**Hand-over after the customer visit: fan for air handling units**

The customer builds air handling units. He wants a backward-curved centrifugal fan impeller that arrives with its own motor, ready to bolt in. It has no housing and blows out all round into the cabinet. He takes 20,000 a year.

**What it fits**
- A flat steel plate with four M6 screws on a 125 mm circle, entering the fan by 12 mm at most. Nothing may pass the plate's face.
- His inlet ring is 225 mm outside at its end, which stands 243 mm above the plate. It should reach about 3 mm into the impeller, with 2 to 3 mm of radial clearance.
- Wheel diameter 355 ±2 mm, as the cabinets are drawn for that size.

**What it does**
- 1,600 m³/h at 220 Pa on 50 Hz, for no more than 300 W from the mains. Some units run on 60 Hz.
- Three-phase, 400 V or 230 V. He sets the voltage by links in his own switch box, which needs 0.8 m of free cable.
- His relay must be told when the motor is too hot.

**Where it lives**
- Clean, damp air up to 40 °C, with condensation. IP44.
- Inlet up, sideways or down.
- 30,000 hours without maintenance. Balance grade G6.3.
- 6 kg at most, because one fitter holds it overhead while he starts the screws.

**Our side**
- Works cost: 80 euros at most.
- We make small motors and fan wheels. Our casting machines run only alloy A380, which conducts electricity poorly, and thick lumps come out porous.

## Design

## What the ring, the plate and the duty settle

The ring is 225 across, so a neck of 230 leaves 2.5 mm all round. Its end stands at 243, so the wheel's mouth belongs at about 246 above the plate. Motor, wiring and wheel share that height.

The air takes 1,600/3,600 × 220 = 98 W. The load cases are:

- **Speed:** I size the wheel for 1,590 rpm on 60 Hz, a tip speed of π × 0.355 × 1,590/60 = 29.6 m/s.
- **Starting:** 4 Nm, taken as the load on every joint between rotor and wheel.
- **Thrust and weight:** about 18 N of air thrust towards the inlet and 36 N of rotor weight, in any direction.

## Where the motor goes

| Choice | Option | At the brief's limits | Result |
|---|---|---|---|
| Speed | 6 poles, about 900 rpm | ρu² = 1.2 × 16.7² = 335 Pa; 220 Pa is 66% of it | too little pressure in hand |
| | 2 poles, about 2,800 rpm | power rises by (2,800/1,370)³ = 8.5 | far over 300 W |
| | **4 poles, about 1,370 rpm** | ρu² = 780 Pa; 220 Pa is 28% | chosen |
| Motor | standard motor behind the wheel | about 200 + 139 of wheel = 339 mm | over 246 |
| | inner rotor, inside the wheel | air gap near 60 across; same torque needs 65 × (76/60)² = 104 mm of stack | too heavy |
| | **outer rotor, inside the wheel** | air gap 76 across, 65 mm stack | chosen |
| Wheel | steel sheet | blades alone 0.65 → 1.9 kg at equal thickness | too heavy |
| | **aluminium sheet** | about 0.109 kg a blade | chosen |
| Blade joints | rivets | 48 a wheel, 960,000 a year | cost |
| | **staked tabs** | the sheet is its own rivet | chosen |
| Rotor cage | brazed copper bars | shorter stack, but 680,000 bars a year | cost |
| | **cast A380** | larger bars, longer stack | chosen |

## A motor turned inside out

The stator is 76 across and 65 long, with 24 slots: two for each pole and phase. Six 3.5 mm teeth feed a pole, so the yoke needs 6 × 3.5 × 2/π / 2 = 6.7 mm; it has 6.8. The rotor runs round it with a 0.35 mm gap. Its 34 bars of about 26 mm² are skewed by 15°, one stator slot.

The first winding has 186 conductors of 0.355 mm wire in a slot, still to be tested. All six phase ends leave the fan, so the customer can link star or delta. A bimetal contact in the end turns opens at 155 °C for his relay.

## Two castings where one would be a lump

Cage and bell in one shot would make the bell's shoulder 52 − 38 = 14 mm thick, which comes out porous. The cage is therefore cast into the core first, then the bell round both. The upper end ring has twelve flutes, and the bell's metal fills them as keys. The wheel bolts to the bell, so the shaft carries no driving torque.

## Bearings for any attitude

A 6002 sits near the wheel and a 6001 near the plate, 85.5 mm apart between centres. The 6001 locates the rotor both ways, between shoulders and circlips. A wave washer pushes the 6002 towards the inlet with 50 N, the way the air pulls. With the inlet up, the weight leaves 50 − 36 = 14 N on the locating bearing, before air thrust adds to it.

## A wheel that holds itself together

At 1,590 rpm a blade pulls outward with 0.109 × 166.5² × 0.111 = 335 N. Six tabs hold it in the back plate and two in the shroud. Four shallow ribs stiffen the 1.9 mm sheet. The estimate is 125 MPa at the first foot tab and 175 at its corner, against a yield of 193; this needs a test. At the 1.2 times overspeed usual for motors, that corner would see 175 × 1.2² = 252 MPa, and a blade could tear loose. Before release, the blade's nose must overhang the first tab by less, until the estimate at the corner is at most 193/1.2² = 134 MPa; this may cost some pressure. As 134 leaves nothing for errors in the estimate, the test must run at 1.2 × 1,590 = 1,908 rpm.

The back plate centres on a 106 mm spigot. Six M5 screws hold it: 4 Nm at 60 mm is 67 N in all. At a friction of 0.1 that takes 67/0.1/6 = 112 N of clamping a screw, and a tightened M5 gives some thousands.

## Water out, wires in

The bell's skirt overlaps a lip on the stator flange by 10 mm, with a gap of about 0.7. Four slots in the lip drain it with the inlet up; with the inlet level, water runs out through the gap. Six 2.5 mm holes drain the bell with the inlet down. A dam keeps water from the leads' hole.

The connection box lies under the flange's floor. The cable leaves sideways through a gland, so the plate stays flat.

## Pieces at 20,000 a year

| Piece | Material | Process | What it asks of the shape |
|---|---|---|---|
| Shroud | 5052-H32, 1.21 mm | drawn, trimmed, pierced | generous radii, slots pierced last |
| Blade, 6 | 5052-H32, 1.9 mm | blanked and pressed | shallow ribs, no undercut |
| Back plate | 5052-H32, 1.9 mm | pressed, pierced | bore, holes and slots in one setting |
| Rotor bell | A380 | die-cast round core and cage, turned | draft, stock on the seats |
| Squirrel cage | A380 | die-cast into the core | fills from one end ring |
| Rotor and stator cores | M400-50A | stamped, interlocked, ground | closed rotor slots |
| Shaft | C45 | turned, knurled, ground | lead-ins, chip groove |
| Stator flange | A380 | die-cast, turned, drilled | cored tube, ribbed floor |
| Slot liners and wedges, 24 each | aramid paper | die-cut, folded | one thickness each |
| Winding | copper | wound, varnished | 2.2 mm slot mouths |
| Cover | PA6-GF30 V0 | injection-moulded | draft, walls of about 2.5 mm |
| Gasket | EPDM sponge | die-cut | flat ring |

Bearings, circlips, wave washer, cap, screws, washers, rivet, gland, bush, terminals, thermal contact and cable are bought.

## Order of assembly

1. Line, wind and wedge the stator, lace in contact and leads, varnish.
2. Snap the lead bush into the flange, thread the leads and press on the stator.
3. Cast cage and bell, turn the bell, grind the air-gap face. Press in the shaft, then the main bearing.
4. Lay in the wave washer and lower the rotor. From below, fit the rear bearing, circlips and cap.
5. Fit terminal strip, gland, cable and earth; close the cover.
6. Stake the wheel, screw it to the bell and balance in two planes.

## Check against the brief

- **Wheel 355 ±2:** met, 355.
- **Inlet ring:** met; 2.5 mm radial clearance, and the ring enters 2.9 mm.
- **Plate and M6 screws:** met; the four threads on the 125 mm circle are 12 mm deep, the cover stays 1.4 mm off the plate, its screw heads 2.1.
- **1,600 m³/h at 220 Pa:** to be tested.
- **300 W:** to be tested; 270 W is expected.
- **60 Hz:** to be tested. The A380 cage slips more, so about 1,530 rpm is expected, at 430 W; the customer must be asked whether his 300 W holds there too. At 0.8 A the wire carries 0.8/0.099 = 8 A/mm², its hottest case.
- **230 or 400 V:** met by six free phase ends; a phase gets 400/√3 = 231 V in star, 230 V in delta.
- **Overheating signal:** to be tested. The contact is wired out, but it sits at one spot, so it must be shown to open in time with the wheel stalled or any phase lost. Its cores lie beside the mains cores, so they belong in a mains control circuit.
- **0.8 m of cable:** met, about 1 m.
- **40 °C, IP44 and drainage:** to be tested with the inlet up, sideways and down. The drains let in a 1 mm wire, but IEC 60034-5 asks only IP2X of the open drain holes in an IP44 motor.
- **30,000 hours:** to be tested. The bearings can't be regreased, so their grease life must be worked out at the temperature measured; changing them means pressing the shaft out of the rear one.
- **G6.3:** to be tested on every fan, with a rivet in the shroud and a screw in the bell as weights.
- **6 kg:** missed at 6.1, or 6.2 with all its cable. The longer stack for the A380 cage is the cause. Before release, an outside caster must make the cage in pure aluminium, so that the stack can be shortened until 0.2 kg is gone; its length, bars and winding have to be worked out anew for at most 1,590 rpm on 60 Hz, as less slip would overload the blades, and the bought cage may raise the works cost. The model has neither this change nor the one to the blade's nose yet: it still shows the A380 cage with its longer stack, and the nose with its full overhang.
- **80 euros:** not costed; the sum must include the bought cage. Staked blades and standard bearings serve it.

design.py (build123d, millimetres) builds the pieces and their assembly, and ends with product, the parts list, where each made piece names the folder of its shop programs. Its other words: bodies: what moves as one, the first standing still; joins: how the copies of a body hold; joints: a tree, each at 0 in the pose drawn; order: each copy with the way it comes from, and how far; show: about six seconds of the product at work; stands: false if it is held, hung or bolted down; mounted: what a wall, door or bench holds; part_of: the larger machine; in_place: wound, tied or threaded where it sits; yearly: how many are made in a year; spec: the ratings, loads, sizes and flows of such a product; harnesses: wires and cables with their ends, holds and runs, cut to length; tolerances: datums, sizes and fits that matter, by piece. Part 1 of 2:

FILE: design.py
"""Backward-curved motorised impeller, 355 mm, on a four-pole three-phase external rotor motor."""
import math
from functools import cache

from build123d import *


UP = (Align.CENTER, Align.CENTER, Align.MIN)
DOWN = (Align.CENTER, Align.CENTER, Align.MAX)

# Wheel: z = 0 on the back plate, where the blades stand
WHEEL_R, SHROUD_SHEET, BLADE_SHEET = 177.5, 1.21, 1.9
SHEET = 1.9  # the back plate
LIP_H, LIP_BEND = 5.5, 2.5
INLET_R, INLET_Z = 115, 139
FLARE_R, FLARE_Z, SHROUD_SLOPE = 30, 103, 12  # neck and cone meet at FLARE_Z, rounded with FLARE_R
INDEX_HOLE, INDEX_AT = 3.5, (167.5, 232)  # radius, angle
RIVET_HOLE, RIVET_AT = 4.1, (162, 53)  # the balance rivet; its angle differs from fan to fan
DISH_H, DISH_TOP_R, DISH_FOOT_R, DISH_BEND = 6, 71.5, 84.5, 22
SCREWS, SCREW_CIRCLE, SCREW_ANGLE, SCREW_HOLE = 6, 120, 21.5, 5.5
TRIM_ANGLE, TRIM_HOLE = SCREW_ANGLE + 105, 4.5  # the balance screw; its angle differs from fan to fan

# Blade: x along its chord, y towards its convex side, the origin on the wheel's axis
BLADES, BLADE_ANGLE, BLADE_H = 6, -11, 110
CAMBER_Z = (-10, 120)
CAMBER = [(50, 58.5, 65.5), (5, 86.5, 99.5), (-45, 99.5, 108), (-110, 92.5, 93.5), (-165, 61.5, 61.5)]  # x, then y at both heights
NOSE_X, NOSE_L = -1, 42
TAIL_X = -155
RIBS = [  # radius, depth, three points (x, z)
    (12, 2, [(-39, 98), (-68, 88), (-98, 79)]),
    (12, 2, [(14, 85), (-50, 64), (-125, 50)]),
    (12, 2, [(28, 43), (-20, 39), (-63, 34)]),
    (7, 1.6, [(-3, 11), (-68, 11), (-135, 11)]),
]
RIB_ROOT = 2
TOP_TABS = (-113, -146)
FOOT_TABS = (-10, -33, -56, -79, -108, -143)  # closest behind the overhanging nose
FOOT_SLOT_L = 16
TOP_SLOT_L, SLOT_W, TAB_PLAY, TAB_LEAD = 9.8, 2.4, 0.3, 0.5
HEAD_LAP, HEAD_H = 0.4, 0.8  # of a staked tab

# Rotor bell: z = 0 on the flange that carries the wheel
SPIGOT_D, SPIGOT_H = 106, 4
SHOULDER_R, SHOULDER_Z, CROWN_R, CROWN_Z = 52, 38, 42, 56
FIELD_R, FIELD_Z, PAD_R, PAD_SIZE = 32.5, 54.5, 29, (5.5, 16)
SPOKES, SPOKE_W, SPOKE_Z = 12, 3, 57
RING_R, RECESS_R, RECESS_Z = 14.3, 9.7, 53.5
DIE_INSERTS, DIE_INSERT_R, DIE_INSERT_H = (9.5, 3.5), 26.5, 0.6
FIN = [(37, 42, 51.8, 2.6), (46, 41, 51.2, 2), (54, 40, 43.5, 1.5)]  # z, inner radius, outer radius, width
BALANCE_R, BALANCE_D, BALANCE_DEPTH = 48, 4.2, 7
NOTCH_L, NOTCH_W, NOTCH_R, NOTCH_DRAFT = 15, 14, 3.3, 7
FLANGE_R, FLANGE_T, LUG_SIZE, LUG_H = 66, 6, (14.5, 10), 10
CEILING_Z, CORE_TOP_Z, SKIRT_R, SKIRT_GAP = 50.5, 20, 50.5, 2
HUB_R, HUB_Z, HUB_BORE, HUB_BORE_Z, HUB_DRILL = 13, 22, 14.98, 49, 14.5
HUB_WEBS, HUB_WEB_T, WEB_STEPS = 6, 4, [(CROWN_R - 3, 40.5), (20.5, 24)]  # outer radius and lower edge
TIP_HOLE, TIP_D, TIP_CHAMFER = 12, 11.8, 0.6  # the shaft's end
DRAIN_D, DRAIN_R, DRAIN_DEPTH = 2.5, 44, 10  # condensate drains, one between each two webs
STOCK, LEAD_IN = 0.5, 0.5  # on cast faces that are machined, and at the mouths of their seats
DRILL_POINT = math.tan(math.radians(90 - 118 / 2))

# Magnetic circuit: z = 0 at the lower end of the stacks
STACK, STATOR_D, STATOR_BORE, AIR_GAP, ROTOR_D = 65, 76, 38, 0.35, 100
ROTOR_BORE, BORE_STOCK, BORE_RUN_OUT = STATOR_D + 2 * AIR_GAP, 0.4, 1.5  # ground in the finished rotor
MANDREL_R, MANDREL_TAPER = ROTOR_BORE / 2 - BORE_STOCK, 1  # the pin on which the core stands in both dies
STATOR_SEAT, STATOR_SEAT_L = STATOR_BORE + 0.03, 52  # knurled press fit, which ends under the main bearing
STATOR_SLOTS, TOOTH_W, SLOT_ROOT_R, SLOT_TOP_R, SLOT_MOUTH = 24, 3.5, 27.7, 36.4, 2.2
LINER_T, WEDGE_T, WEDGE_LAP, CUFF = 0.25, 0.35, 2.5, 3
END_TURN_R, END_TURN_H = (23.5, 33.5), 14
BARS, BAR_BRIDGE, BAR_H, BAR_CORNER, ROTOR_TOOTH_W, SKEW = 34, 0.35, 5, 1, 2.3, 15  # bars and rings are sized for A380, 23 % IACS
END_RING_R, END_RING_H, CROWN_RING_Z = (38.6, 46.6), 13, 47  # the upper ring's top, as a level in the bell
CONTACT_D, CONTACT_H, CONTACT_R, CONTACT_ANGLE = 9, 4, 28.5, 15  # at the start of the leads' bundle, so that no lead crosses its rim

# Stator flange: z = 0 on the mounting face, which nothing passes
MOUNT_CIRCLE, MOUNT_ANGLE, MOUNT_BOSS, MOUNT_THREAD, DRILL_PAST = 125, 45, 13, 12, 3  # four M6
BASE_R, BRIM_T, BOSS_H, BRIM_GAP = 68.5, 4, 9, 32
FLOOR_Z, FLOOR_T, FLOOR_RIBS, FLOOR_RIB_T, RIB_Z = 36, 3.5, 6, 3, 27
LABYRINTH_R, LABYRINTH_Z, DRAIN_SLOTS, DRAIN_SLOT_W = 49.5, 51.5, 4, 3.5
STACK_Z, TUBE_BORE, WAIST_Z = 66, 24, 60  # the tube's two cores meet at WAIST_Z

# Bearings and shaft
MAIN_BEARING, REAR_BEARING = (15, 32, 9), (12, 28, 8)  # ISO 15 bearings 6002 and 6001: bore, outside, width
MAIN_JOURNAL, REAR_JOURNAL = MAIN_BEARING[0] + 0.005, REAR_BEARING[0] + 0.005  # ISO 286 k5
UPPER_SEAT, LOWER_SEAT = MAIN_BEARING[1] + 0.01, REAR_BEARING[1] + 0.01  # ISO 286 H7: both outer rings slide in
LOWER_BEARING_Z, WAVE_H, CAP_H = 37, 1.6, 4
SHAFT_TAIL, SHAFT_CHAMFER, SHAFT_WAIST, COLLAR_D, COLLAR_H = 3.5, 0.5, 14.9, 18, 2
KNURL_D, KNURL_L, KNURL_LAND = HUB_BORE + 0.05, 12, 4  # DIN 82 RAA 0.5, drawn plain at its blank's size; 15.2 over the crests
CHIP_GROOVE_D, CHIP_GROOVE_W = 14, 2
GROOVE_D, GROOVE_W, CIRCLIP_T = 11.5, 1.1, 1  # DIN 471 12 x 1
BORE_GROOVE_D, BORE_GROOVE_W, BORE_CIRCLIP_T = 29.4, 1.3, 1.2  # DIN 472 28 x 1.2

# Connection box, in the flange
BOX_R, BOX_WALL, BOX_DRAFT, RIM_Z = 54, 3.5, 1.5, 13
EAR_R, EAR_ANGLE, EAR_D, EAR_T, EAR_HOLE = 60, 67.5, 10, 4, 4.5
COVER_H, COVER_WALL, COVER_LIP_R, COVER_LIP_H = 9.5, 2.5, 50, 5
GASKET_T, GASKET_SQUEEZED, GASKET_ROOM, GASKET_GRIP = 3, 2.1, 0.6, 0.2  # it is stretched over the cover's lip
GLAND_Z, GLAND_X, GLAND_PAD, GLAND_THREAD = 24.5, 58, 25, 16  # EN 62444 M16 x 1.5
LEAD_AT, LEAD_HOLE, LEAD_DAM, BUSH_GRIP = (-33, 0), 12, (20, 15, 4), 4
EARTH_R, EARTH_ANGLE, EARTH_Z, EARTH_BOSS, EARTH_THREAD = 40, 90, 21, 9, 10  # past the strip's end, clear of its wires; the face is left unpainted
POLES, POLE_PITCH, POLE_SIZE, WIRE_Z, CLAMP_Y, STRIP_H = 8, 8, (7, 16.5, 6.4), 3.4, 4.2, 13  # terminal strip
STRIP_BOSS, STRIP_THREAD, CLAMP_L = 6, 7, 12.5

# Wiring
PHASE_AMPS, CONTACT_AMPS = 0.8, 2.5  # one phase of the winding at 60 Hz, in star or delta; the most that the thermal contact switches
LACE_R, LACE_Z, LACE_STEP, LACE_LAG = 32.5, 48, 30, 22.5  # stitches on the lower end turns, the angle between them, and from a pair of leads to its stitch
LACE_L = round(LACE_R * math.radians(LACE_STEP), 1)
PAIR_PITCH, PAIR_L, SLEEVE_L, SLEEVE_END_Z = 3, 13, 32, 24  # the sleeve ends under the floor's ribs
LEAD_L, LEAD_BOW = 48, (-29, 14)  # so long that the leads pass the bush before the stator meets its seat; x and z of their slack
CORE_L, CORE_BOW = (52, 46, 42, 39, 39, 42, 46, 52), (26, 17)  # from the sheath to each pole's ferrule
EARTH_L, EARTH_BOW = 65, (32, 21, 10)  # the earth has the most slack, so it is the last to tear out
CABLE_D, CABLE_L, SHEATH_IN = 9, 1000, 14  # its length from the gland's seal outward; the sheath ends SHEATH_IN behind the gland's pad
HOST_CLIP_X, HOST_CLIP_L = 172, 100  # the host's first clip, on the mounting face, and the cable up to it
GLAND_AF, GLAND_BORE, GLAND_TAIL, GLAND_RING_T = 19, 10.8, 7, 1
GLAND_HEX_Z, GLAND_NUT_Z, GLAND_SEAL_Z, GLAND_SEAL_L, GLAND_H = 5.5, 15, 18, 7, 23
BARREL_D, BARREL_L, BARREL_END, BARREL_Z, BARREL_ANGLE = 3.2, 5, 12, 1.7, -18  # the earth's ring terminal, turned in to keep its wire from the cover's lip

# Bought parts that are stacked under screws and rivet
CONTACT_WASHER_T, WEIGHT_T, TERMINAL_T, LOCK_WASHER_T, PLAIN_WASHER_T = 1.2, 1, 0.8, 0.9, 0.8

# Levels in the product
SEAT_LEVEL = STACK_Z + STACK - CORE_TOP_Z
WHEEL_LEVEL = SEAT_LEVEL + SHEET - DISH_H
SHAFT_LEVEL = LOWER_BEARING_Z - SHAFT_TAIL
TUBE_Z = SEAT_LEVEL + HUB_Z - COLLAR_H
LOWER_SHOULDER_Z, UPPER_SHOULDER_Z = LOWER_BEARING_Z + REAR_BEARING[2], TUBE_Z - MAIN_BEARING[2] - WAVE_H
SKIRT_Z = FLOOR_Z + FLOOR_T + SKIRT_GAP - SEAT_LEVEL  # in the bell
SHAFT_L = SEAT_LEVEL + RECESS_Z - SHAFT_LEVEL
TAIL_L, COLLAR_Z, TIP_Z = LOWER_SHOULDER_Z - SHAFT_LEVEL, TUBE_Z - SHAFT_LEVEL, SEAT_LEVEL + HUB_BORE_Z - 1 - SHAFT_LEVEL  # along the shaft
JOURNAL_Z, KNURL_Z = COLLAR_Z - MAIN_BEARING[2] - 1, COLLAR_Z + COLLAR_H + KNURL_LAND


def polar(r, angle, z=0):
    return Vector(r, 0, z).rotate(Axis.Z, angle)


def turned(corners):
    """A solid of revolution from corners (r, z), or (r, z, radius) where they are rounded."""
    with BuildPart() as body:
        with BuildSketch(Plane.XZ) as section:
            Polygon(*[c[:2] for c in corners], align=None)
            for r, z, radius in [c for c in corners if len(c) == 3]:
                fillet(section.vertices().sort_by_distance((r, z, 0))[0], radius)
        revolve(axis=Axis.Z)
    return body.part


def drawn(corners, thickness):
    """A round sheet: its underside runs outward through corners (r, z), with (r, z, radius) at each bend."""
    with BuildPart() as sheet:
        with BuildSketch(Plane.XZ):
            with BuildLine():
                FilletPolyline(*[c[:2] for c in corners], radius=[c[2] for c in corners[1:-1]])
                offset(amount=thickness, side=Side.LEFT)
            make_face()
        revolve(axis=Axis.Z)
    return sheet.part


# Wheel

def shroud_z(r):
    """Height of the shroud's underside."""
    slope = math.radians(SHROUD_SLOPE)
    if r < INLET_R + FLARE_R * (1 - math.sin(slope)):
        centre = FLARE_Z + FLARE_R * math.tan(math.pi / 4 - slope / 2)
        return centre - math.sqrt(FLARE_R**2 - (INLET_R + FLARE_R - r) ** 2)
    return FLARE_Z - (r - INLET_R) * math.tan(slope)


def on_shroud(r, angle, along=None):
    """The plane that touches the shroud's top face there."""
    normal = Vector(0, 0, 1).rotate(Axis.Y, SHROUD_SLOPE).rotate(Axis.Z, angle)
    at = polar(r, angle, shroud_z(r) + SHROUD_SHEET / normal.Z)
    return Plane(at, (along or polar(1, angle)).project_to_plane(Plane(at, z_dir=normal)), normal)


@cache
def camber_face():
    low, high = (Edge.make_spline([(row[0], row[k], z) for row in CAMBER]) for k, z in enumerate(CAMBER_Z, 1))
    return Face.make_surface_from_curves(low, high)


def on_blade(x, z, out=0):
    """The point that lies `out` beyond the blade's concave face."""
    at, normal = camber_face().find_intersection_points(Axis((x, 0, z), (0, 1, 0)))[0]
    return at + normal * math.copysign(1, normal.Y) * out


def tab_plane(x):
    """Where the tab at x comes out of its disc: x along the blade, z away from it."""
    z = shroud_z(math.hypot(x, on_blade(x, BLADE_H).Y)) if x in TOP_TABS else -SHEET
    at, along = on_blade(x, z, BLADE_SHEET / 2), on_blade(x + 1, z) - on_blade(x - 1, z)
    if x in TOP_TABS:
        return on_shroud(math.hypot(at.X, at.Y), math.degrees(math.atan2(at.Y, at.X)), along)
    return Plane((at.X, at.Y, z), along, (0, 0, -1))


def slot_places(tabs):
    return [Rot(0, 0, BLADE_ANGLE + 360 / BLADES * i) * tab_plane(x).location for i in range(BLADES) for x in tabs]


def rib(radius, depth, points, out):
    with BuildPart() as bead:
        with BuildLine():
            path = ThreePointArc(*[on_blade(x, z, depth - radius) for x, z in points])
        inward = path.arc_center - path @ 0.5
        ends = [Plane(path @ u, inward.project_to_plane(Plane((0, 0, 0), z_dir=path % u)), path % u * way) for u, way in ((0, -1), (1, 1))]
        with BuildSketch(ends[0]):
            Circle(radius + out)
        sweep(path=path)
        with Locations(*ends):
            Sphere(radius + out, arc_size1=0, align=None)
    return bead.part


@cache
def blade_form(out):
    """All that lies behind the blade's concave face (out = 0) or its convex face (out = BLADE_SHEET)."""
    first, last = CAMBER[0][0] - 2, CAMBER[-1][0] + 2
    with BuildPart() as form:
        for z in (CAMBER_Z[0] + 1, CAMBER_Z[1] - 1):
            curve = [tuple(on_blade(first + (last - first) * i / 12, z, out))[:2] for i in range(13)]
            with BuildSketch(Plane.XY.offset(z)):
                with BuildLine():
                    Spline(*curve)
                    Polyline(curve[-1], (curve[-1][0], 30), (curve[0][0], 30), curve[0])
                make_face()
        loft(ruled=True)
        for size in RIBS:
            add(rib(*size, out))
        roots = [edge for face in form.faces() for wire in face.inner_wires() for edge in wire.edges()]
        fillet(roots, RIB_ROOT + BLADE_SHEET - out)
    return form.part


def blade_outline(staked):
    """The blade seen from its concave side. Its tabs fit their slots, and taper where they stand proud of the discs."""
    shoulder = [(x, shroud_z(math.hypot(x, on_blade(x, BLADE_H).Y + 1.1 * BLADE_SHEET))) for x in range(TAIL_X, -40, 10)]
    with BuildSketch() as outline:
        with BuildLine():
            Spline(*shoulder)
            Polyline(shoulder[-1], (NOSE_X, shoulder[-1][1]), (NOSE_X, 0), (TAIL_X, 0), shoulder[0])
        make_face()
        with Locations((NOSE_X, BLADE_H / 2)):
            Rectangle(NOSE_X - TAIL_X, BLADE_H, align=(Align.MAX, Align.CENTER), mode=Mode.INTERSECT)
            Ellipse(NOSE_L, BLADE_H / 2)
        for x in TOP_TABS + FOOT_TABS:
            tab, length = tab_plane(x), TOP_SLOT_L if x in TOP_TABS else FOOT_SLOT_L
            half = (length - TAB_PLAY - BLADE_SHEET * abs(tab.x_dir.Y / tab.x_dir.X)) / 2
            upset = ((length + 2 * HEAD_LAP) * (SLOT_W + 2 * HEAD_LAP) * HEAD_H + length * SLOT_W * SHEET) / (2 * half * BLADE_SHEET) - SHEET  # fills the slot and makes a head
            proud = HEAD_H / 2 if staked else upset
            edge = [tab.from_local_coords((u, 0, v)) for u, v in ((-half, 0), (TAB_LEAD - half, proud), (half - TAB_LEAD, proud), (half, 0))]
            corners = [(edge[-1].X, BLADE_H / 2), (edge[0].X, BLADE_H / 2), *[(at.X, at.Z) for at in edge]]
            Polygon(*(corners[::-1] if x in TOP_TABS else corners), align=None)
    return outline.sketch


def make_blade(staked=True):
    with BuildPart() as blade:
        with BuildSketch(Plane.XZ):
            add(blade_outline(staked))
        extrude(amount=-WHEEL_R)
        add(blade_form(BLADE_SHEET), mode=Mode.INTERSECT)
        add(blade_form(0), mode=Mode.SUBTRACT)
        if staked:
            for length, tabs in ((TOP_SLOT_L, TOP_TABS), (FOOT_SLOT_L, FOOT_TABS)):
                with Locations(*map(tab_plane, tabs)):
                    Box(length + 2 * HEAD_LAP, SLOT_W + 2 * HEAD_LAP, HEAD_H, align=UP)
            with Locations(*map(tab_plane, FOOT_TABS)):
                Box(FOOT_SLOT_L, SLOT_W, SHEET, align=DOWN)
    return blade.part


SHROUD_LINE = [(INLET_R, INLET_Z), (INLET_R, FLARE_Z, FLARE_R), (WHEEL_R, shroud_z(WHEEL_R), LIP_BEND + SHROUD_SHEET), (WHEEL_R, shroud_z(WHEEL_R) + SHROUD_SHEET + LIP_H)]
PLATE_LINE = [
    (SPIGOT_D / 2 + 0.1, DISH_H - SHEET), (DISH_TOP_R, DISH_H - SHEET, DISH_BEND), (DISH_FOOT_R, -SHEET, DISH_BEND),
    (WHEEL_R - SHEET, -SHEET, LIP_BEND + SHEET), (WHEEL_R - SHEET, -SHEET - LIP_H),  # the rim
]


def make_shroud():
    with BuildPart() as shroud:
        add(drawn(SHROUD_LINE, SHROUD_SHEET))
        with Locations(*slot_places(TOP_TABS)):
            Box(TOP_SLOT_L, SLOT_W, 4 * SHROUD_SHEET, mode=Mode.SUBTRACT)
        for d, at in ((INDEX_HOLE, INDEX_AT), (RIVET_HOLE, RIVET_AT)):
            with Locations(on_shroud(*at)):
                Cylinder(d / 2, 4 * SHROUD_SHEET, mode=Mode.SUBTRACT)
    return shroud.part


def make_back_plate():
    with BuildPart() as plate:
        add(drawn(PLATE_LINE, SHEET))
        with Locations(*slot_places(FOOT_TABS)):
            Box(FOOT_SLOT_L, SLOT_W, 4 * SHEET, mode=Mode.SUBTRACT)
        with PolarLocations(SCREW_CIRCLE / 2, SCREWS, SCREW_ANGLE):
            Hole(SCREW_HOLE / 2)
        with Locations(polar(SCREW_CIRCLE / 2, TRIM_ANGLE)):
            Hole(TRIM_HOLE / 2)
    return plate.part


# Rotor

def balance_notch(grown=0):
    """The flat round a balancing hole, open towards the rim."""
    with BuildSketch() as notch:
        with Locations((BALANCE_R - NOTCH_L / 2 - 0.5, 0)):
            Polygon((0, 0), (NOTCH_L, -NOTCH_W / 2), (NOTCH_L, NOTCH_W / 2), align=None)
        fillet(notch.vertices().sort_by(Axis.X)[0], NOTCH_R)
        if grown:
            offset(amount=grown, kind=Kind.INTERSECTION)
    return notch.sketch


def mandrel_r(z):
    return MANDREL_R - (z - CORE_TOP_Z) * math.tan(math.radians(MANDREL_TAPER))


def bell_room():
    core_foot = CORE_TOP_Z - STACK
    hub = [(0, HUB_BORE_Z), (HUB_DRILL / 2 - 0.9, HUB_BORE_Z), (HUB_DRILL / 2 - 0.1, HUB_Z - STOCK), (HUB_R, HUB_Z - STOCK), (HUB_R + 1, CEILING_Z, 1.5)]
    wall = [(mandrel_r(CEILING_Z), CEILING_Z, 2), (MANDREL_R, CORE_TOP_Z), (MANDREL_R, core_foot), (END_RING_R[0] + 2, core_foot)]
    skirt = [(END_RING_R[0] + 2, core_foot - END_RING_H), (SKIRT_R - 0.5, core_foot - END_RING_H, 1), (SKIRT_R, SKIRT_Z), (0, SKIRT_Z)]
    with BuildPart() as room:
        add(turned(hub + wall + skirt))
        for reach, foot in WEB_STEPS:  # webs from the hub to the wall, deepest inside the end turns
            with BuildSketch(Plane.XY.offset(CEILING_Z)), PolarLocations(HUB_R - 2, HUB_WEBS, SCREW_ANGLE + 180 / SPOKES):
                Rectangle(reach - HUB_R + 2, HUB_WEB_T, align=(Align.MIN, Align.CENTER))
            extrude(amount=foot - CEILING_Z, taper=1.7, mode=Mode.SUBTRACT)
        fillet(room.edges().filter_by(GeomType.LINE).group_by(Axis.Z)[-1], 0.8)
    return room.part


def shoulder_fin():
    with BuildPart() as fin:
        for z, inner, outer, width in FIN:
            with BuildSketch(Plane.XY.offset(z)), Locations(((inner + outer) / 2, 0)):
                SlotOverall(outer - inner, width)
        loft(ruled=True)
    return fin.part


@cache
def bell_casting():
    """The bell as it leaves the die, with core and cage in it."""
    spigot, between = SPIGOT_D / 2, SCREW_ANGLE + 180 / SPOKES
    flange = [(0, SKIRT_Z), (spigot, SKIRT_Z), (spigot + 1, -FLANGE_T, 0.8), (FLANGE_R + STOCK, -FLANGE_T), (FLANGE_R + 0.3, STOCK), (spigot + 0.4, STOCK, 0.8)]
    side = [(spigot + 0.3, SPIGOT_H - 1), (spigot - 0.2, SPIGOT_H), (SHOULDER_R, SHOULDER_Z - 0.5, 0.6), (SHOULDER_R - 1.2, SHOULDER_Z + 0.5), (CROWN_R + 5.5, CROWN_Z - 8, 25)]
    end = [(CROWN_R, CROWN_Z, 0.8), (FIELD_R, CROWN_Z), (FIELD_R - 1.5, FIELD_Z), (RING_R + 0.8, FIELD_Z), (RING_R, SPOKE_Z), (RING_R - 1.3, SPOKE_Z), (RECESS_R, RECESS_Z, 1), (0, RECESS_Z)]
    with BuildPart() as bell:
        add(turned(flange + side + end))
        with BuildSketch(Plane.XY.offset(FIELD_Z)), PolarLocations(PAD_R + 2.5, 3, SCREW_ANGLE + 360 / SPOKES):  # three pads to chuck against
            Rectangle(*PAD_SIZE)
        extrude(amount=CROWN_Z - FIELD_Z, taper=10)
        with BuildSketch(Plane.XY.offset(FIELD_Z)), PolarLocations((RING_R + FIELD_R) / 2, SPOKES, between):  # ribs on the end face
            RectangleRounded(FIELD_R - RING_R + 2, SPOKE_W, 1)
        extrude(amount=SPOKE_Z - FIELD_Z, taper=15)
        for diameter, angle in zip(DIE_INSERTS, (SCREW_ANGLE, SCREW_ANGLE + 180)):  # bosses that the die's inserts leave
            with Locations(polar(DIE_INSERT_R, angle, FIELD_Z)):
                Cone(diameter / 2, diameter / 2 - 0.2, DIE_INSERT_H, align=UP)
        with BuildSketch(Plane.XY.offset(-FLANGE_T)), PolarLocations(SCREW_CIRCLE / 2 - 2, SCREWS, SCREW_ANGLE):  # lugs for the wheel screws
            SlotOverall(*LUG_SIZE)
        extrude(amount=FLANGE_T - LUG_H, taper=3)
        with PolarLocations(0, SPOKES, between):
            add(shoulder_fin())
        with BuildSketch(Plane.XY.offset(SHOULDER_Z)), PolarLocations(0, SPOKES, SCREW_ANGLE):
            add(balance_notch())
        extrude(amount=SPOKE_Z - SHOULDER_Z, taper=-NOTCH_DRAFT, mode=Mode.SUBTRACT)
        with Locations((0, 0, SHOULDER_Z)), PolarLocations(BALANCE_R, SPOKES, SCREW_ANGLE):
            Cone(BALANCE_D / 2 - 0.45, BALANCE_D / 2, BALANCE_DEPTH, align=DOWN, mode=Mode.SUBTRACT)
        with Locations((0, 0, STOCK)), PolarLocations(SCREW_CIRCLE / 2, SCREWS, SCREW_ANGLE):  # cored leads for the drill
            Cone(1.5, 1.95, LUG_H - 1, align=DOWN, mode=Mode.SUBTRACT)
        add(bell_room(), mode=Mode.SUBTRACT)
    return bell.part


def tapered_slot(count, tooth, foot, top):
    """Corners of a slot between parallel teeth: up one wall, across its top and down the other."""
    half_pitch = math.pi / count
    return [(x, side * (x * math.sin(half_pitch) - tooth / 2) / math.cos(half_pitch)) for x, side in ((foot, -1), (top, -1), (top, 1), (foot, 1))]


@cache
def cage_bars():
    foot = ROTOR_BORE / 2 + BAR_BRIDGE
    with BuildSketch() as slot:
        Polygon(*tapered_slot(BARS, ROTOR_TOOTH_W, foot, foot + BAR_H), align=None)
        fillet(slot.vertices(), BAR_CORNER)
    bar = Solid.extrude_linear_with_rotation(slot.face(), (0, 0, 0), (0, 0, STACK), SKEW)
    return [bar.rotate(Axis.Z, 360 / BARS * i) for i in range(BARS)]


def make_rotor_core(stock=0):
    with BuildPart() as core:
        Cylinder(ROTOR_D / 2, STACK, align=UP)
        Hole(ROTOR_BORE / 2 - stock)
        add(cage_bars(), mode=Mode.SUBTRACT)
    return core.part


CORE_PLACE = Pos(0, 0, CORE_TOP_Z - STACK)


@cache
def end_rings():
    """The upper ring fills the bell's shoulder, and the bosses of the balancing holes key into its flutes."""
    inner, outer = END_RING_R
    lower = turned([(inner, 0), (inner + 0.6, -END_RING_H), (outer - 0.3, -END_RING_H), (outer, 0)])
    with BuildPart() as upper:
        add(turned([(MANDREL_R, CORE_TOP_Z), (outer, CORE_TOP_Z), (outer - 0.6, SHOULDER_Z, 5), (CROWN_R, CROWN_RING_Z, 1), (mandrel_r(CROWN_RING_Z), CROWN_RING_Z)]))
        with BuildSketch(Plane.XY.offset(SHOULDER_Z - BALANCE_DEPTH - 2)):
            with PolarLocations(0, SPOKES, SCREW_ANGLE):
                add(balance_notch(1.8))
        extrude(amount=CROWN_Z - SHOULDER_Z + BALANCE_DEPTH, taper=-NOTCH_DRAFT, mode=Mode.SUBTRACT)
    return [lower, CORE_PLACE.inverse() * upper.part]


def rotor_pack():
    """The room that core and cage take in the bell's die."""
    with BuildPart() as pack:
        add(make_ring(ROTOR_D, 2 * MANDREL_R, STACK))
        add(end_rings())
    return CORE_PLACE * pack.part


def make_squirrel_cage():  # cast before the bell, since in one shot the shoulder would be 14 thick, and in A380, as the die caster takes no pure aluminium
    with BuildPart() as cage:
        add(end_rings())
        add(cage_bars())
        Cylinder(ROTOR_BORE / 2, STACK + BORE_RUN_OUT, align=UP, mode=Mode.SUBTRACT)
    return cage.part


DRAIN_PLACES = [Plane(polar(DRAIN_R, angle, CEILING_Z - DRAIN_D / 2 - 0.2), z_dir=polar(-1, angle)) for angle in (SCREW_ANGLE + 360 / HUB_WEBS * (i + 0.5) for i in range(HUB_WEBS))]


def make_rotor_bell():
    seat, drill = HUB_BORE / 2, HUB_DRILL / 2
    nose = [(0, HUB_Z - STOCK), (HUB_R + 1, HUB_Z - STOCK), (HUB_R + 1, HUB_Z), (seat + LEAD_IN, HUB_Z)]
    hub = [(seat, HUB_Z + LEAD_IN * DRILL_POINT), (seat, HUB_BORE_Z), (drill, HUB_BORE_Z), (drill, HUB_BORE_Z + 0.5), (0, HUB_BORE_Z + 0.5)]
    with BuildPart() as bell:
        add(bell_casting())
        Cylinder(FLANGE_R, 2 * (SPOKE_Z - SKIRT_Z), mode=Mode.INTERSECT)
        add(make_ring(2 * FLANGE_R + 2, SPIGOT_D, SPIGOT_H), mode=Mode.SUBTRACT)  # wheel seat and spigot
        add(rotor_pack(), mode=Mode.SUBTRACT)
        add(turned(nose + hub), mode=Mode.SUBTRACT)
        Hole(TIP_HOLE / 2)
        with PolarLocations(SCREW_CIRCLE / 2, SCREWS, SCREW_ANGLE):
            Hole(5 / 2)  # M5
        with Locations(polar(SCREW_CIRCLE / 2, TRIM_ANGLE)):
            Hole(4 / 2)  # M4
        with Locations(*DRAIN_PLACES):
            Cylinder(DRAIN_D / 2, DRAIN_DEPTH, align=UP, mode=Mode.SUBTRACT)
    return bell.part


def make_shaft():  # its collar is the stop for hub and main bearing, the step at its tail for the rear bearing
    rear, main, waist, tip, c = REAR_JOURNAL / 2, MAIN_JOURNAL / 2, SHAFT_WAIST / 2, TIP_D / 2, SHAFT_CHAMFER
    tail = [(0, 0), (rear - c, 0), (rear, c), (rear, TAIL_L), (waist - 0.3, TAIL_L), (waist, TAIL_L + 0.3)]
    middle = [(waist, JOURNAL_Z - 0.5), (main, JOURNAL_Z), (main, COLLAR_Z), (COLLAR_D / 2, COLLAR_Z), (COLLAR_D / 2, COLLAR_Z + COLLAR_H), (main, COLLAR_Z + COLLAR_H)]
    head = [(main, TIP_Z - 1.5), (main - 0.4, TIP_Z), (tip, TIP_Z), (tip, SHAFT_L - TIP_CHAMFER), (tip - TIP_CHAMFER, SHAFT_L), (0, SHAFT_L)]
    with BuildPart() as shaft:
        add(turned(tail + middle + head))
        with Locations((0, 0, KNURL_Z)):  # the knurl bites into the hub, and a ground land on either side centres it
            Cylinder(KNURL_D / 2, KNURL_L, align=UP)
        with Locations((0, 0, KNURL_Z + KNURL_L)):  # room for the chips ahead of the knurl
            add(make_ring(COLLAR_D, CHIP_GROOVE_D, CHIP_GROOVE_W), mode=Mode.SUBTRACT)
        with Locations((0, 0, SHAFT_TAIL - CIRCLIP_T)):  # circlip groove
            add(make_ring(COLLAR_D, GROOVE_D, GROOVE_W), mode=Mode.SUBTRACT)
    return shaft.part


# Stator

HALF_PITCH = math.pi / STATOR_SLOTS
SLOT_ROOT = SLOT_ROOT_R * math.sin(HALF_PITCH) - TOOTH_W / 2  # radius of the slot's round bottom


def slot_corners(inset, foot, top):
    return tapered_slot(STATOR_SLOTS, TOOTH_W + 2 * inset, foot, top)


def slot_shape(inset, top):
    """A stator slot between parallel teeth, less `inset`, out to the radius `top`."""
    r = SLOT_ROOT - inset
    corners = slot_corners(inset, SLOT_ROOT_R - r * math.sin(HALF_PITCH), top)
    with BuildSketch() as slot:
        with BuildLine():
            ThreePointArc(corners[-1], (SLOT_ROOT_R - r, 0), corners[0])
            Polyline(*corners)
        make_face()
    return slot.sketch


def make_stator_core(stock=0):
    with BuildPart() as core:
        with BuildSketch():
            Circle(STATOR_D / 2 + stock)
            Circle(STATOR_BORE / 2 - stock, mode=Mode.SUBTRACT)
            with PolarLocations(0, STATOR_SLOTS):
                add(slot_shape(0, SLOT_TOP_R), mode=Mode.SUBTRACT)
            with PolarLocations(STATOR_D / 2, STATOR_SLOTS):
                Rectangle(6, SLOT_MOUTH, mode=Mode.SUBTRACT)
        extrude(amount=STACK)
    return core.part


def make_slot_liner():
    with BuildPart() as liner:
        with BuildSketch(Plane.XY.offset(-CUFF)):
            add(slot_shape(0, SLOT_TOP_R))
            add(slot_shape(LINER_T, SLOT_TOP_R), mode=Mode.SUBTRACT)
        extrude(amount=STACK + 2 * CUFF)
    return liner.part


WEDGE_CORNERS = slot_corners(LINER_T, SLOT_TOP_R - WEDGE_LAP, SLOT_TOP_R)


def make_slot_wedge():  # its legs lap inside the liner
    with BuildPart() as wedge:
        with BuildSketch(Plane.XY.offset(-CUFF)):
            with BuildLine():
                FilletPolyline(*WEDGE_CORNERS, radius=2 * WEDGE_T)
                offset(amount=WEDGE_T, side=Side.LEFT)
            make_face()
        extrude(amount=STACK + 2 * CUFF)
    return wedge.part


CONTACT_PLACE = Pos(polar(CONTACT_R, CONTACT_ANGLE, -CUFF - END_TURN_H))


def make_winding():  # twelve coils, their phase separators and lacing as one body
    inner, outer = END_TURN_R
    with BuildSketch() as coil_side:
        add(slot_shape(LINER_T + WEDGE_T, SLOT_TOP_R - WEDGE_T))
        fillet(coil_side.vertices().group_by(Axis.X)[-1], WEDGE_T)
        add(slot_shape(LINER_T, outer - 0.2))
    with BuildPart() as winding:
        with BuildSketch(Plane.XY.offset(-CUFF)):
            with PolarLocations(0, STATOR_SLOTS):
                add(coil_side.sketch)
        extrude(amount=STACK + 2 * CUFF)
        end_turns = turned([(inner, -CUFF, 1), (inner, -CUFF - END_TURN_H, 4), (outer, -CUFF - END_TURN_H, 4), (outer, -CUFF)])
        add([end_turns, end_turns.mirror(Plane.XY.offset(STACK / 2))])
        with Locations(CONTACT_PLACE):
            add(make_thermal_contact(), mode=Mode.SUBTRACT)
    return winding.part


FLOOR_TOP = FLOOR_Z + FLOOR_T
MOUNT_HOLES = [polar(MOUNT_CIRCLE / 2, MOUNT_ANGLE + 90 * i) for i in range(4)]
EAR_HOLES = [polar(EAR_R, EAR_ANGLE + 90 * i, RIM_Z) for i in range(4)]
STRIP_HOLES = [Vector(0, side * (POLES / 2 - 1) * POLE_PITCH, RIB_Z) for side in (-1, 1)]
EARTH_HOLE = polar(EARTH_R, EARTH_ANGLE, EARTH_Z)
EARTH_SEAT = Plane(EARTH_HOLE, polar(1, BARREL_ANGLE), (0, 0, -1))
FLANGE_THREADS = [  # places, thread, drill, depth
    (MOUNT_HOLES, 6, 5, MOUNT_THREAD), (EAR_HOLES, 4, 3.3, BOSS_H + 2), ([EARTH_HOLE], 4, 3.3, EARTH_THREAD), (STRIP_HOLES, 2.5, 2.05, STRIP_THREAD),
]
GLAND_PLACE = Pos(GLAND_X - (GLAND_Z - RIM_Z) * math.tan(math.radians(BOX_DRAFT)), 0, GLAND_Z) * Rot(0, 90 - BOX_DRAFT, 0)
GLAND_DEPTH = GLAND_X - BOX_R + BOX_WALL + 4
BORE_GROOVE_Z = LOWER_BEARING_Z - BORE_CIRCLIP_T - 0.05


def box_room():
    """The connection box's hollow, round the ribs and bosses under the floor."""
    inner, boss = BOX_R - BOX_WALL, STATOR_BORE / 2 - 1
    with BuildPart() as room:
        add(turned([(0, RIM_Z), (inner, RIM_Z), (inner - 0.8, FLOOR_Z, 1), (boss + 0.4, FLOOR_Z, 1), (boss, RIB_Z), (0, RIB_Z)]))
        with BuildSketch(Plane.XY.offset(RIB_Z)), PolarLocations(boss - 5, FLOOR_RIBS, EARTH_ANGLE):
            Rectangle(BOX_R, FLOOR_RIB_T, align=(Align.MIN, Align.CENTER))
        extrude(amount=FLOOR_Z - RIB_Z + 1, taper=-2, mode=Mode.SUBTRACT)
        fillet(room.edges().filter_by(GeomType.LINE).group_by(Axis.Z)[-1], 0.6)
        for at, d in [(EARTH_HOLE, EARTH_BOSS)] + [(hole, STRIP_BOSS) for hole in STRIP_HOLES]:
            with Locations(at):
                Cone(d / 2, d / 2 + 0.5, FLOOR_Z - at.Z, align=UP, mode=Mode.SUBTRACT)
    return room.part


def gland_pad():
    foot, top = RIM_Z - GLAND_Z, GLAND_PAD / 2 - 0.5
    with BuildPart() as pad:
        with BuildSketch(Plane(GLAND_PLACE.position, (0, 1, 0), GLAND_PLACE.z_axis.direction)) as face:
            Polygon((-GLAND_PAD / 2, foot - 1), (GLAND_PAD / 2, foot - 1), (top - 0.2, top), (0.2 - top, top), align=None)
            fillet(face.vertices().group_by(Axis.Y)[-1], top - 2)
        extrude(amount=-GLAND_DEPTH, dir=(1, 0, 0))
        split(bisect_by=Plane.XY.offset(RIM_Z))
    return pad.part


@cache
def flange_casting():
    bore, rear, main, tube = TUBE_BORE / 2, LOWER_SEAT / 2, UPPER_SEAT / 2, STATOR_BORE / 2
    lower, upper = LOWER_SHOULDER_Z - STOCK, UPPER_SHOULDER_Z + STOCK
    box = [(0, RIM_Z), (BOX_R, RIM_Z), (BOX_R - 0.8, FLOOR_TOP)]
    labyrinth = [(LABYRINTH_R + 0.3, FLOOR_TOP, 0.8), (LABYRINTH_R - 0.1, LABYRINTH_Z), (LABYRINTH_R - 2.1, LABYRINTH_Z), (LABYRINTH_R - 2.7, FLOOR_TOP, 1)]
    outside = [(tube + 1.9, FLOOR_TOP, 1), (tube + 1.45, STACK_Z + STOCK), (tube + 1, STACK_Z + STOCK), (tube + 0.25, TUBE_Z + STOCK)]
    upper_core = [(main - 0.3, TUBE_Z + STOCK), (main - 0.8, upper, 0.5), (bore + 1.3, upper), (bore + 0.2, WAIST_Z + 1, 0.8), (0, WAIST_Z + 1)]
    lower_core = [(0, RIB_Z), (rear - 0.25, RIB_Z), (rear - 0.7, lower, 0.3), (bore + 0.6, lower), (bore + 0.2, WAIST_Z - 1, 0.8), (0, WAIST_Z - 1)]
    brim = [(BOX_R - 1, RIM_Z), (BASE_R + STOCK, RIM_Z), (BASE_R + 0.3, RIM_Z + BRIM_T), (BOX_R, RIM_Z + BRIM_T, 1.5), (BOX_R - 1, RIM_Z + 2 * BRIM_T)]
    with BuildPart() as flange:
        add(turned(brim))
        with Locations((BASE_R, 0, RIM_Z)):  # the brim is open at the gland
            Box(BASE_R, BRIM_GAP, 2 * BRIM_T, align=UP, mode=Mode.SUBTRACT)
        add(turned(box + labyrinth + outside + upper_core))
        with BuildSketch(Plane.XY.offset(RIM_Z)):  # bosses over the feet and for the cover's screws
            for r, angle, d in ((MOUNT_CIRCLE / 2, MOUNT_ANGLE, MOUNT_BOSS - 1), (EAR_R, EAR_ANGLE, EAR_D)):
                with PolarLocations(r - d / 2, 4, angle):
                    SlotCenterToCenter(d, d)
        extrude(amount=BOSS_H, taper=2)
        with Locations((0, 0, -STOCK)), Locations(*MOUNT_HOLES):  # feet
            Cone(MOUNT_BOSS / 2 - 0.5, MOUNT_BOSS / 2, RIM_Z + STOCK, align=UP)
        with Locations((0, 0, RIM_Z + BOSS_H)), Locations(*MOUNT_HOLES):  # cored down to the threads
            Cone(2.6, 3, RIM_Z + BOSS_H - MOUNT_THREAD, align=DOWN, mode=Mode.SUBTRACT)
        add(gland_pad())
        add([box_room(), turned(lower_core)], mode=Mode.SUBTRACT)
        with Locations((*LEAD_AT, FLOOR_TOP)):  # a dam keeps condensate from the leads' hole
            Cone(LEAD_DAM[0] / 2, LEAD_DAM[0] / 2 - 0.3, LEAD_DAM[2], align=UP)
            Cone(LEAD_DAM[1] / 2, LEAD_DAM[1] / 2 + 0.3, LEAD_DAM[2], align=UP, mode=Mode.SUBTRACT)
        with BuildSketch(Plane.XY.offset(FLOOR_TOP)), PolarLocations(LABYRINTH_R - 1, DRAIN_SLOTS, 45):  # condensate leaves through the labyrinth's lip
            Rectangle(7, DRAIN_SLOT_W)
        extrude(amount=LABYRINTH_Z - FLOOR_TOP, taper=-3, mode=Mode.SUBTRACT)
        for holes, _, drill, depth in FLANGE_THREADS[:3]:  # cored leads for the drills
            with Locations((0, 0, -STOCK)), Locations(*holes):
                Cone(drill / 2 - 0.15, drill / 2 - 0.6, min(depth, BOSS_H) - 0.5, align=UP, mode=Mode.SUBTRACT)
    return flange.part


def make_stator_flange():
    bore, rear, main, tube, seat_top = TUBE_BORE / 2, LOWER_SEAT / 2, UPPER_SEAT / 2, STATOR_SEAT / 2, STACK_Z + STATOR_SEAT_L
    back = [(bore, LOWER_SHOULDER_Z), (rear, LOWER_SHOULDER_Z), (rear, RIB_Z + LEAD_IN), (rear + LEAD_IN, RIB_Z), (rear + LEAD_IN, 0), (BASE_R, 0), (BASE_R, STACK_Z)]
    front = [(tube, STACK_Z), (tube, seat_top), (tube - 0.2, seat_top + 1.5), (tube - 0.2, TUBE_Z), (main + LEAD_IN, TUBE_Z), (main, TUBE_Z - LEAD_IN), (main, UPPER_SHOULDER_Z), (bore, UPPER_SHOULDER_Z)]
    with BuildPart() as flange:
        add(flange_casting())
        add(turned(back + front), mode=Mode.INTERSECT)  # the turned faces
        with Locations((0, 0, BORE_GROOVE_Z)):
            Cylinder(BORE_GROOVE_D / 2, BORE_GROOVE_W, align=UP, mode=Mode.SUBTRACT)
        for holes, thread, drill, depth in FLANGE_THREADS:
            with Locations(*holes):
                Cylinder(thread / 2, depth, align=UP, mode=Mode.SUBTRACT)
                Cylinder(drill / 2, depth + DRILL_PAST, align=UP, mode=Mode.SUBTRACT)
        with Locations(LEAD_AT):
            Hole(LEAD_HOLE / 2)
        with Locations(GLAND_PLACE):
            Cylinder(GLAND_THREAD / 2, GLAND_DEPTH, align=DOWN, mode=Mode.SUBTRACT)
    return flange.part


def make_gasket():
    return make_ring(2 * BOX_R, 2 * (COVER_LIP_R - GASKET_GRIP), GASKET_T)


def make_cover():  # z = 0 under the gasket
    lip, ears = COVER_LIP_R, PolarLocations(EAR_R - EAR_D / 2, 4, EAR_ANGLE)
    outside = [(0, -COVER_H), (lip - 0.2, -COVER_H, COVER_WALL + 1), (lip, -EAR_T, 0.8), (BOX_R - 0.1, -EAR_T), (BOX_R, 0), (lip, 0), (lip - 0.1, COVER_LIP_H)]
    inside = [(lip - COVER_WALL + 0.3, COVER_LIP_H), (lip - COVER_WALL - 0.1, COVER_WALL - COVER_H, 1), (0, COVER_WALL - COVER_H)]
    with BuildPart() as cover:
        with BuildSketch():
            with ears:
                SlotCenterToCenter(EAR_D, EAR_D)
        extrude(amount=-EAR_T, taper=BOX_DRAFT)
        with BuildSketch():  # stops on the ears set the gasket's squeeze
            with ears:
                SlotCenterToCenter(EAR_D, EAR_D)
            Circle(BOX_R + GASKET_ROOM, mode=Mode.SUBTRACT)
        extrude(amount=GASKET_SQUEEZED, taper=BOX_DRAFT)
        Hole(lip + 1)
        add(turned(outside + inside))
        with PolarLocations(EAR_R, 4, EAR_ANGLE):
            Hole(EAR_HOLE / 2)
    return cover.part


# Bought parts

def make_ring(outer, bore, height):
    with BuildPart() as ring:
        Cylinder(outer / 2, height, align=UP)
        Hole(bore / 2)
    return ring.part


def raceway(bore, outside, width):
    r = bore / 2 + 0.16 * (outside - bore)
    return [(r, width), (r, width / 2 + 1.2), (r - 0.56, width / 2 + 0.6), (r - 0.56, width / 2 - 0.6), (r, width / 2 - 1.2), (r, 0)]


def make_bearing_outer_ring(bore, outside, w):  # with balls and seals
    r, race = outside / 2, [(x + 0.04, min(max(z, 0.3), w - 0.3)) for x, z in raceway(bore, outside, w)]
    return turned([(r - 2.5, 0.3), (r - 2.5, 0), (r, 0, 0.3), (r, w, 0.3), (r - 2.5, w), (r - 2.5, w - 0.3), *race])


def make_bearing_inner_ring(bore, outside, w):
    return turned([(bore / 2, 0, 0.3), (bore / 2, w, 0.3), *raceway(bore, outside, w)])


def make_bearing_cap():
    r = REAR_BEARING[1] / 2 + 0.1
    return turned([(0, 0), (r, 0), (r, CAP_H - 0.6), (r - 0.4, CAP_H), (r - 1.5, CAP_H), (r - 1.5, 1.5), (0, 1.5)])


def make_wheel_screw():  # ISO 4017 M5 x 12
    with BuildPart() as screw:
        with BuildSketch():
            RegularPolygon(4, 6, major_radius=False)
        extrude(amount=3.5)
        Cone(10, 3.9, 3.5, align=UP, mode=Mode.INTERSECT)
        Cylinder(2.5, 12, align=DOWN)
        chamfer(screw.edges().group_by(Axis.Z)[0], 0.6)
    return screw.part


def make_pan_screw(d, length):  # ISO 7045
    head = {2.5: 2.1, 4: 3.1}[d]
    with BuildPart() as screw:
        add(turned([(0, -length), (0.39 * d, -length), (d / 2, d / 8 - length), (d / 2, 0), (d, 0), (d, head, 0.55 * head), (0, head)]))
        with BuildSketch(Plane.XY.offset(head)):
            Rectangle(1.1 * d, d / 4)
            Rectangle(d / 4, 1.1 * d)
        extrude(amount=-d / 2, mode=Mode.SUBTRACT)
    return screw.part


def make_balance_rivet():  # the head lies under z = 0, the set end above the grip
    grip = SHROUD_SHEET + WEIGHT_T
    return turned([(1.2, -1.7), (3.2, -1.4, 2), (4.2, -0.6), (4.2, 0), (2, 0), (2, grip), (2.9, grip), (2.9, grip + 2.4, 1.5), (2.1, grip + 4), (1.2, grip + 4)])


def make_wave_washer():
    def wave(r):
        rise = (WAVE_H - 0.4) / 2
        return Edge.make_spline([polar(r, a, rise + rise * math.cos(math.radians(3 * a))) for a in range(0, 360, 10)], periodic=True)

    with BuildPart() as washer:
        extrude(Face.make_surface_from_curves(wave(26.4 / 2), wave(31.6 / 2)), amount=0.4, dir=(0, 0, 1))
    return washer.part

def make_circlip():
    with BuildPart() as circlip:
        with BuildSketch():
            with Locations((0, 0.36)):
                Circle(GROOVE_D / 2 + 1.44)
            with Locations((-3.35, -6), (3.35, -6)):
                RectangleRounded(3.4, 4.4, 1)
            with Locations((-3.35, -6.6), (3.35, -6.6)):
                Circle(0.85, mode=Mode.SUBTRACT)
            Circle(GROOVE_D / 2, mode=Mode.SUBTRACT)
            Rectangle(3.3, 12, align=(Align.CENTER, Align.MAX), mode=Mode.SUBTRACT)
        extrude(amount=CIRCLIP_T)
    return circlip.part


def make_bore_circlip():
    with BuildPart() as circlip:
        with BuildSketch():
            Circle(BORE_GROOVE_D / 2)
            with Locations((0, -0.58)):
                Circle(BORE_GROOVE_D / 2 - 2.32, mode=Mode.SUBTRACT)
            with Locations((-4.7, -11), (4.7, -11)):
                RectangleRounded(4, 4, 1)
                Circle(1, mode=Mode.SUBTRACT)
            Rectangle(5.4, BORE_GROOVE_D, align=(Align.CENTER, Align.MAX), mode=Mode.SUBTRACT)
        extrude(amount=BORE_CIRCLIP_T)
    return circlip.part


def make_thermal_contact():
    with BuildPart() as contact:
        Cylinder(CONTACT_D / 2, CONTACT_H, align=UP)
    return contact.part


def make_lead_bush():
    r, top = LEAD_HOLE / 2, BUSH_GRIP + 2
    with BuildPart() as bush:
        add(turned([(4.5, -1.6, 0.6), (7.2, -1.6, 0.6), (7.2, 0), (r, 0), (r, BUSH_GRIP), (r + 0.4, BUSH_GRIP), (r - 0.4, top), (4.5, top, 0.6)]))
        with PolarLocations(0, 2, angular_range=180):  # slits between its four fingers
            Box(2 * LEAD_HOLE, 1.2, top, align=UP, mode=Mode.SUBTRACT)
    return bush.part


def make_gland():  # body, sealing ring, seal and dome nut as one body, tightened on the cable
    thread, flats, bore, seal = GLAND_THREAD / 2, GLAND_AF / 2, GLAND_BORE / 2, CABLE_D / 2
    ring = [(thread, -GLAND_TAIL), (thread, 0), (flats - 0.1, 0), (flats - 0.1, GLAND_RING_T), (thread, GLAND_RING_T)]
    dome = [(thread, GLAND_NUT_Z), (flats - 0.4, GLAND_NUT_Z), (flats - 0.4, GLAND_H, 3.5), (bore, GLAND_H)]
    inside = [(seal, GLAND_SEAL_Z + GLAND_SEAL_L / 2), (seal, GLAND_SEAL_Z - GLAND_SEAL_L / 2), (bore, GLAND_HEX_Z), (bore, -GLAND_TAIL)]
    with BuildPart() as gland:
        add(turned(ring + dome + inside))
        for foot, top in ((GLAND_RING_T, GLAND_HEX_Z), (GLAND_HEX_Z + 1, GLAND_NUT_Z)):  # hexagons of body and dome nut
            with BuildSketch(Plane.XY.offset(foot)):
                RegularPolygon(flats, 6, major_radius=False, rotation=30)
                Circle(bore + 1, mode=Mode.SUBTRACT)
            extrude(amount=top - foot)
    return gland.part


def make_terminal_strip():
    with BuildPart() as housing:
        Box(POLES * POLE_PITCH - 3, 5.1, 2.5, align=UP)
        with GridLocations(POLE_PITCH, 0, POLES, 1):
            Box(*POLE_SIZE, align=UP)
        with GridLocations(POLE_PITCH, 2 * CLAMP_Y, POLES, 2):
            Cylinder(3.05, STRIP_H, align=UP)
            with Locations((0, 0, WIRE_Z)):
                Cylinder(2.05, STRIP_H, align=UP, mode=Mode.SUBTRACT)
        with GridLocations(POLE_PITCH, 0, POLES, 1), Locations(Location((0, 0, WIRE_Z), (90, 0, 0))):
            Cylinder(2.23, POLE_SIZE[1], mode=Mode.SUBTRACT)
        with GridLocations(POLE_PITCH, 0, POLES - 1, 1):  # for the fixing screws
            Hole(2.7 / 2)
    return housing.part


def make_terminal_clamps():  # each brass tube with its two screws as one body
    with BuildPart() as clamps:
        with Locations((0, 0, WIRE_Z)), GridLocations(POLE_PITCH, 2 * CLAMP_Y, POLES, 2):
            Cylinder(2.5 / 2, 6, align=UP)
            with Locations((0, 0, 7)):
                Cylinder(2, 1.75, align=DOWN)
                Box(5, 0.8, 1.8, mode=Mode.SUBTRACT)
        with GridLocations(POLE_PITCH, 0, POLES, 1), Locations(Location((0, 0, WIRE_Z), (90, 0, 0))):
            Cylinder(2.2, CLAMP_L)
            Cylinder(1.4, POLE_SIZE[1], mode=Mode.SUBTRACT)
    return clamps.part


def make_earth_terminal():
    with BuildPart() as terminal:
        with BuildSketch():
            Circle(4)
            Rectangle(BARREL_END, 3, align=(Align.MIN, Align.CENTER))
            Circle(4.3 / 2, mode=Mode.SUBTRACT)
        extrude(amount=TERMINAL_T)
        with BuildSketch(Plane.YZ.offset(BARREL_END)):
            with Locations((0, BARREL_Z)):
                Circle(BARREL_D / 2)
        extrude(amount=-BARREL_L)
    return terminal.part


if __name__ == "__main__":
    wheel, seat, stack = (Pos(0, 0, z) for z in (WHEEL_LEVEL, SEAT_LEVEL, STACK_Z))
    flip = Rot(180, 0, 0)
    blade, liner, wedge = make_blade(), make_slot_liner(), make_slot_wedge()
    wheel_screw, contact_washer = make_wheel_screw(), make_ring(12.2, 5.1, CONTACT_WASHER_T)
    cover_screw, strip_screw = make_pan_screw(4, 16), make_pan_screw(2.5, 12)
    lock_washer, plain_washer = make_ring(7.6, 4.1, LOCK_WASHER_T), make_ring(9, 4.3, PLAIN_WASHER_T)
    screw_places = [seat * Pos(0, 0, SHEET) * place for place in PolarLocations(SCREW_CIRCLE / 2, SCREWS, SCREW_ANGLE)]
    main_place, rear_place = Pos(0, 0, UPPER_SHOULDER_Z + WAVE_H), Pos(0, 0, LOWER_BEARING_Z)
    rivet_place = wheel * on_shroud(*RIVET_AT).location
    ear_places = [Pos(hole) * flip * Pos(0, 0, GASKET_SQUEEZED + EAR_T) for hole in EAR_HOLES]
    trim_place = seat * Pos(polar(SCREW_CIRCLE / 2, TRIM_ANGLE, SHEET))
    earth_place = EARTH_SEAT.location
    strip_place = Pos(0, 0, RIB_Z) * flip * Rot(0, 0, 90)
    assembly = Compound(children=[
        Pos(0, 0, 0) * make_stator_flange(),  # Stator flange-1
        stack * make_stator_core(),  # Stator core-1
        *[stack * place * liner for place in PolarLocations(0, STATOR_SLOTS)],  # Slot liner
        *[stack * place * wedge for place in PolarLocations(0, STATOR_SLOTS)],  # Slot wedge
        stack * make_winding(),  # Winding-1
        stack * CONTACT_PLACE * make_thermal_contact(),  # Thermal contact-1
        Pos(*LEAD_AT, FLOOR_Z) * make_lead_bush(),  # Lead bush-1
        main_place * make_bearing_outer_ring(*MAIN_BEARING),  # Main bearing outer ring-1
        main_place * make_bearing_inner_ring(*MAIN_BEARING),  # Main bearing inner ring-1
        main_place * Pos(0, 0, -WAVE_H) * make_wave_washer(),  # Wave washer-1
        rear_place * make_bearing_outer_ring(*REAR_BEARING),  # Bearing outer ring-1
        rear_place * make_bearing_inner_ring(*REAR_BEARING),  # Bearing inner ring-1
        rear_place * Pos(0, 0, -CIRCLIP_T) * make_circlip(),  # Circlip-1
        rear_place * Pos(0, 0, -BORE_CIRCLIP_T) * make_bore_circlip(),  # Bore circlip-1
        Pos(0, 0, RIB_Z + LEAD_IN) * make_bearing_cap(),  # Bearing cap-1
        Pos(0, 0, SHAFT_LEVEL) * make_shaft(),  # Shaft-1
        seat * make_rotor_bell(),  # Rotor bell-1
        stack * make_rotor_core(),  # Rotor core-1
        stack * make_squirrel_cage(),  # Squirrel cage-1
        wheel * make_back_plate(),  # Back plate-1
        *[wheel * place * blade for place in PolarLocations(0, BLADES, BLADE_ANGLE)],  # Blade
        wheel * make_shroud(),  # Shroud-1
        *[place * contact_washer for place in screw_places],  # Contact washer
        *[place * Pos(0, 0, CONTACT_WASHER_T) * wheel_screw for place in screw_places],  # Wheel screw
        trim_place * lock_washer,  # Balance lock washer-1
        trim_place * Pos(0, 0, LOCK_WASHER_T) * make_pan_screw(4, 8),  # Balance screw-1
        rivet_place * make_ring(11, 4.3, WEIGHT_T),  # Balance washer-1
        rivet_place * Pos(0, 0, -SHROUD_SHEET) * make_balance_rivet(),  # Balance rivet-1
        earth_place * make_earth_terminal(),  # Earth terminal-1
        earth_place * Pos(0, 0, TERMINAL_T) * lock_washer,  # Lock washer-1
        earth_place * Pos(0, 0, TERMINAL_T + LOCK_WASHER_T) * make_pan_screw(4, 10),  # Earth screw-1
        strip_place * make_terminal_strip(),  # Terminal strip-1
        strip_place * make_terminal_clamps(),  # Terminal clamps-1
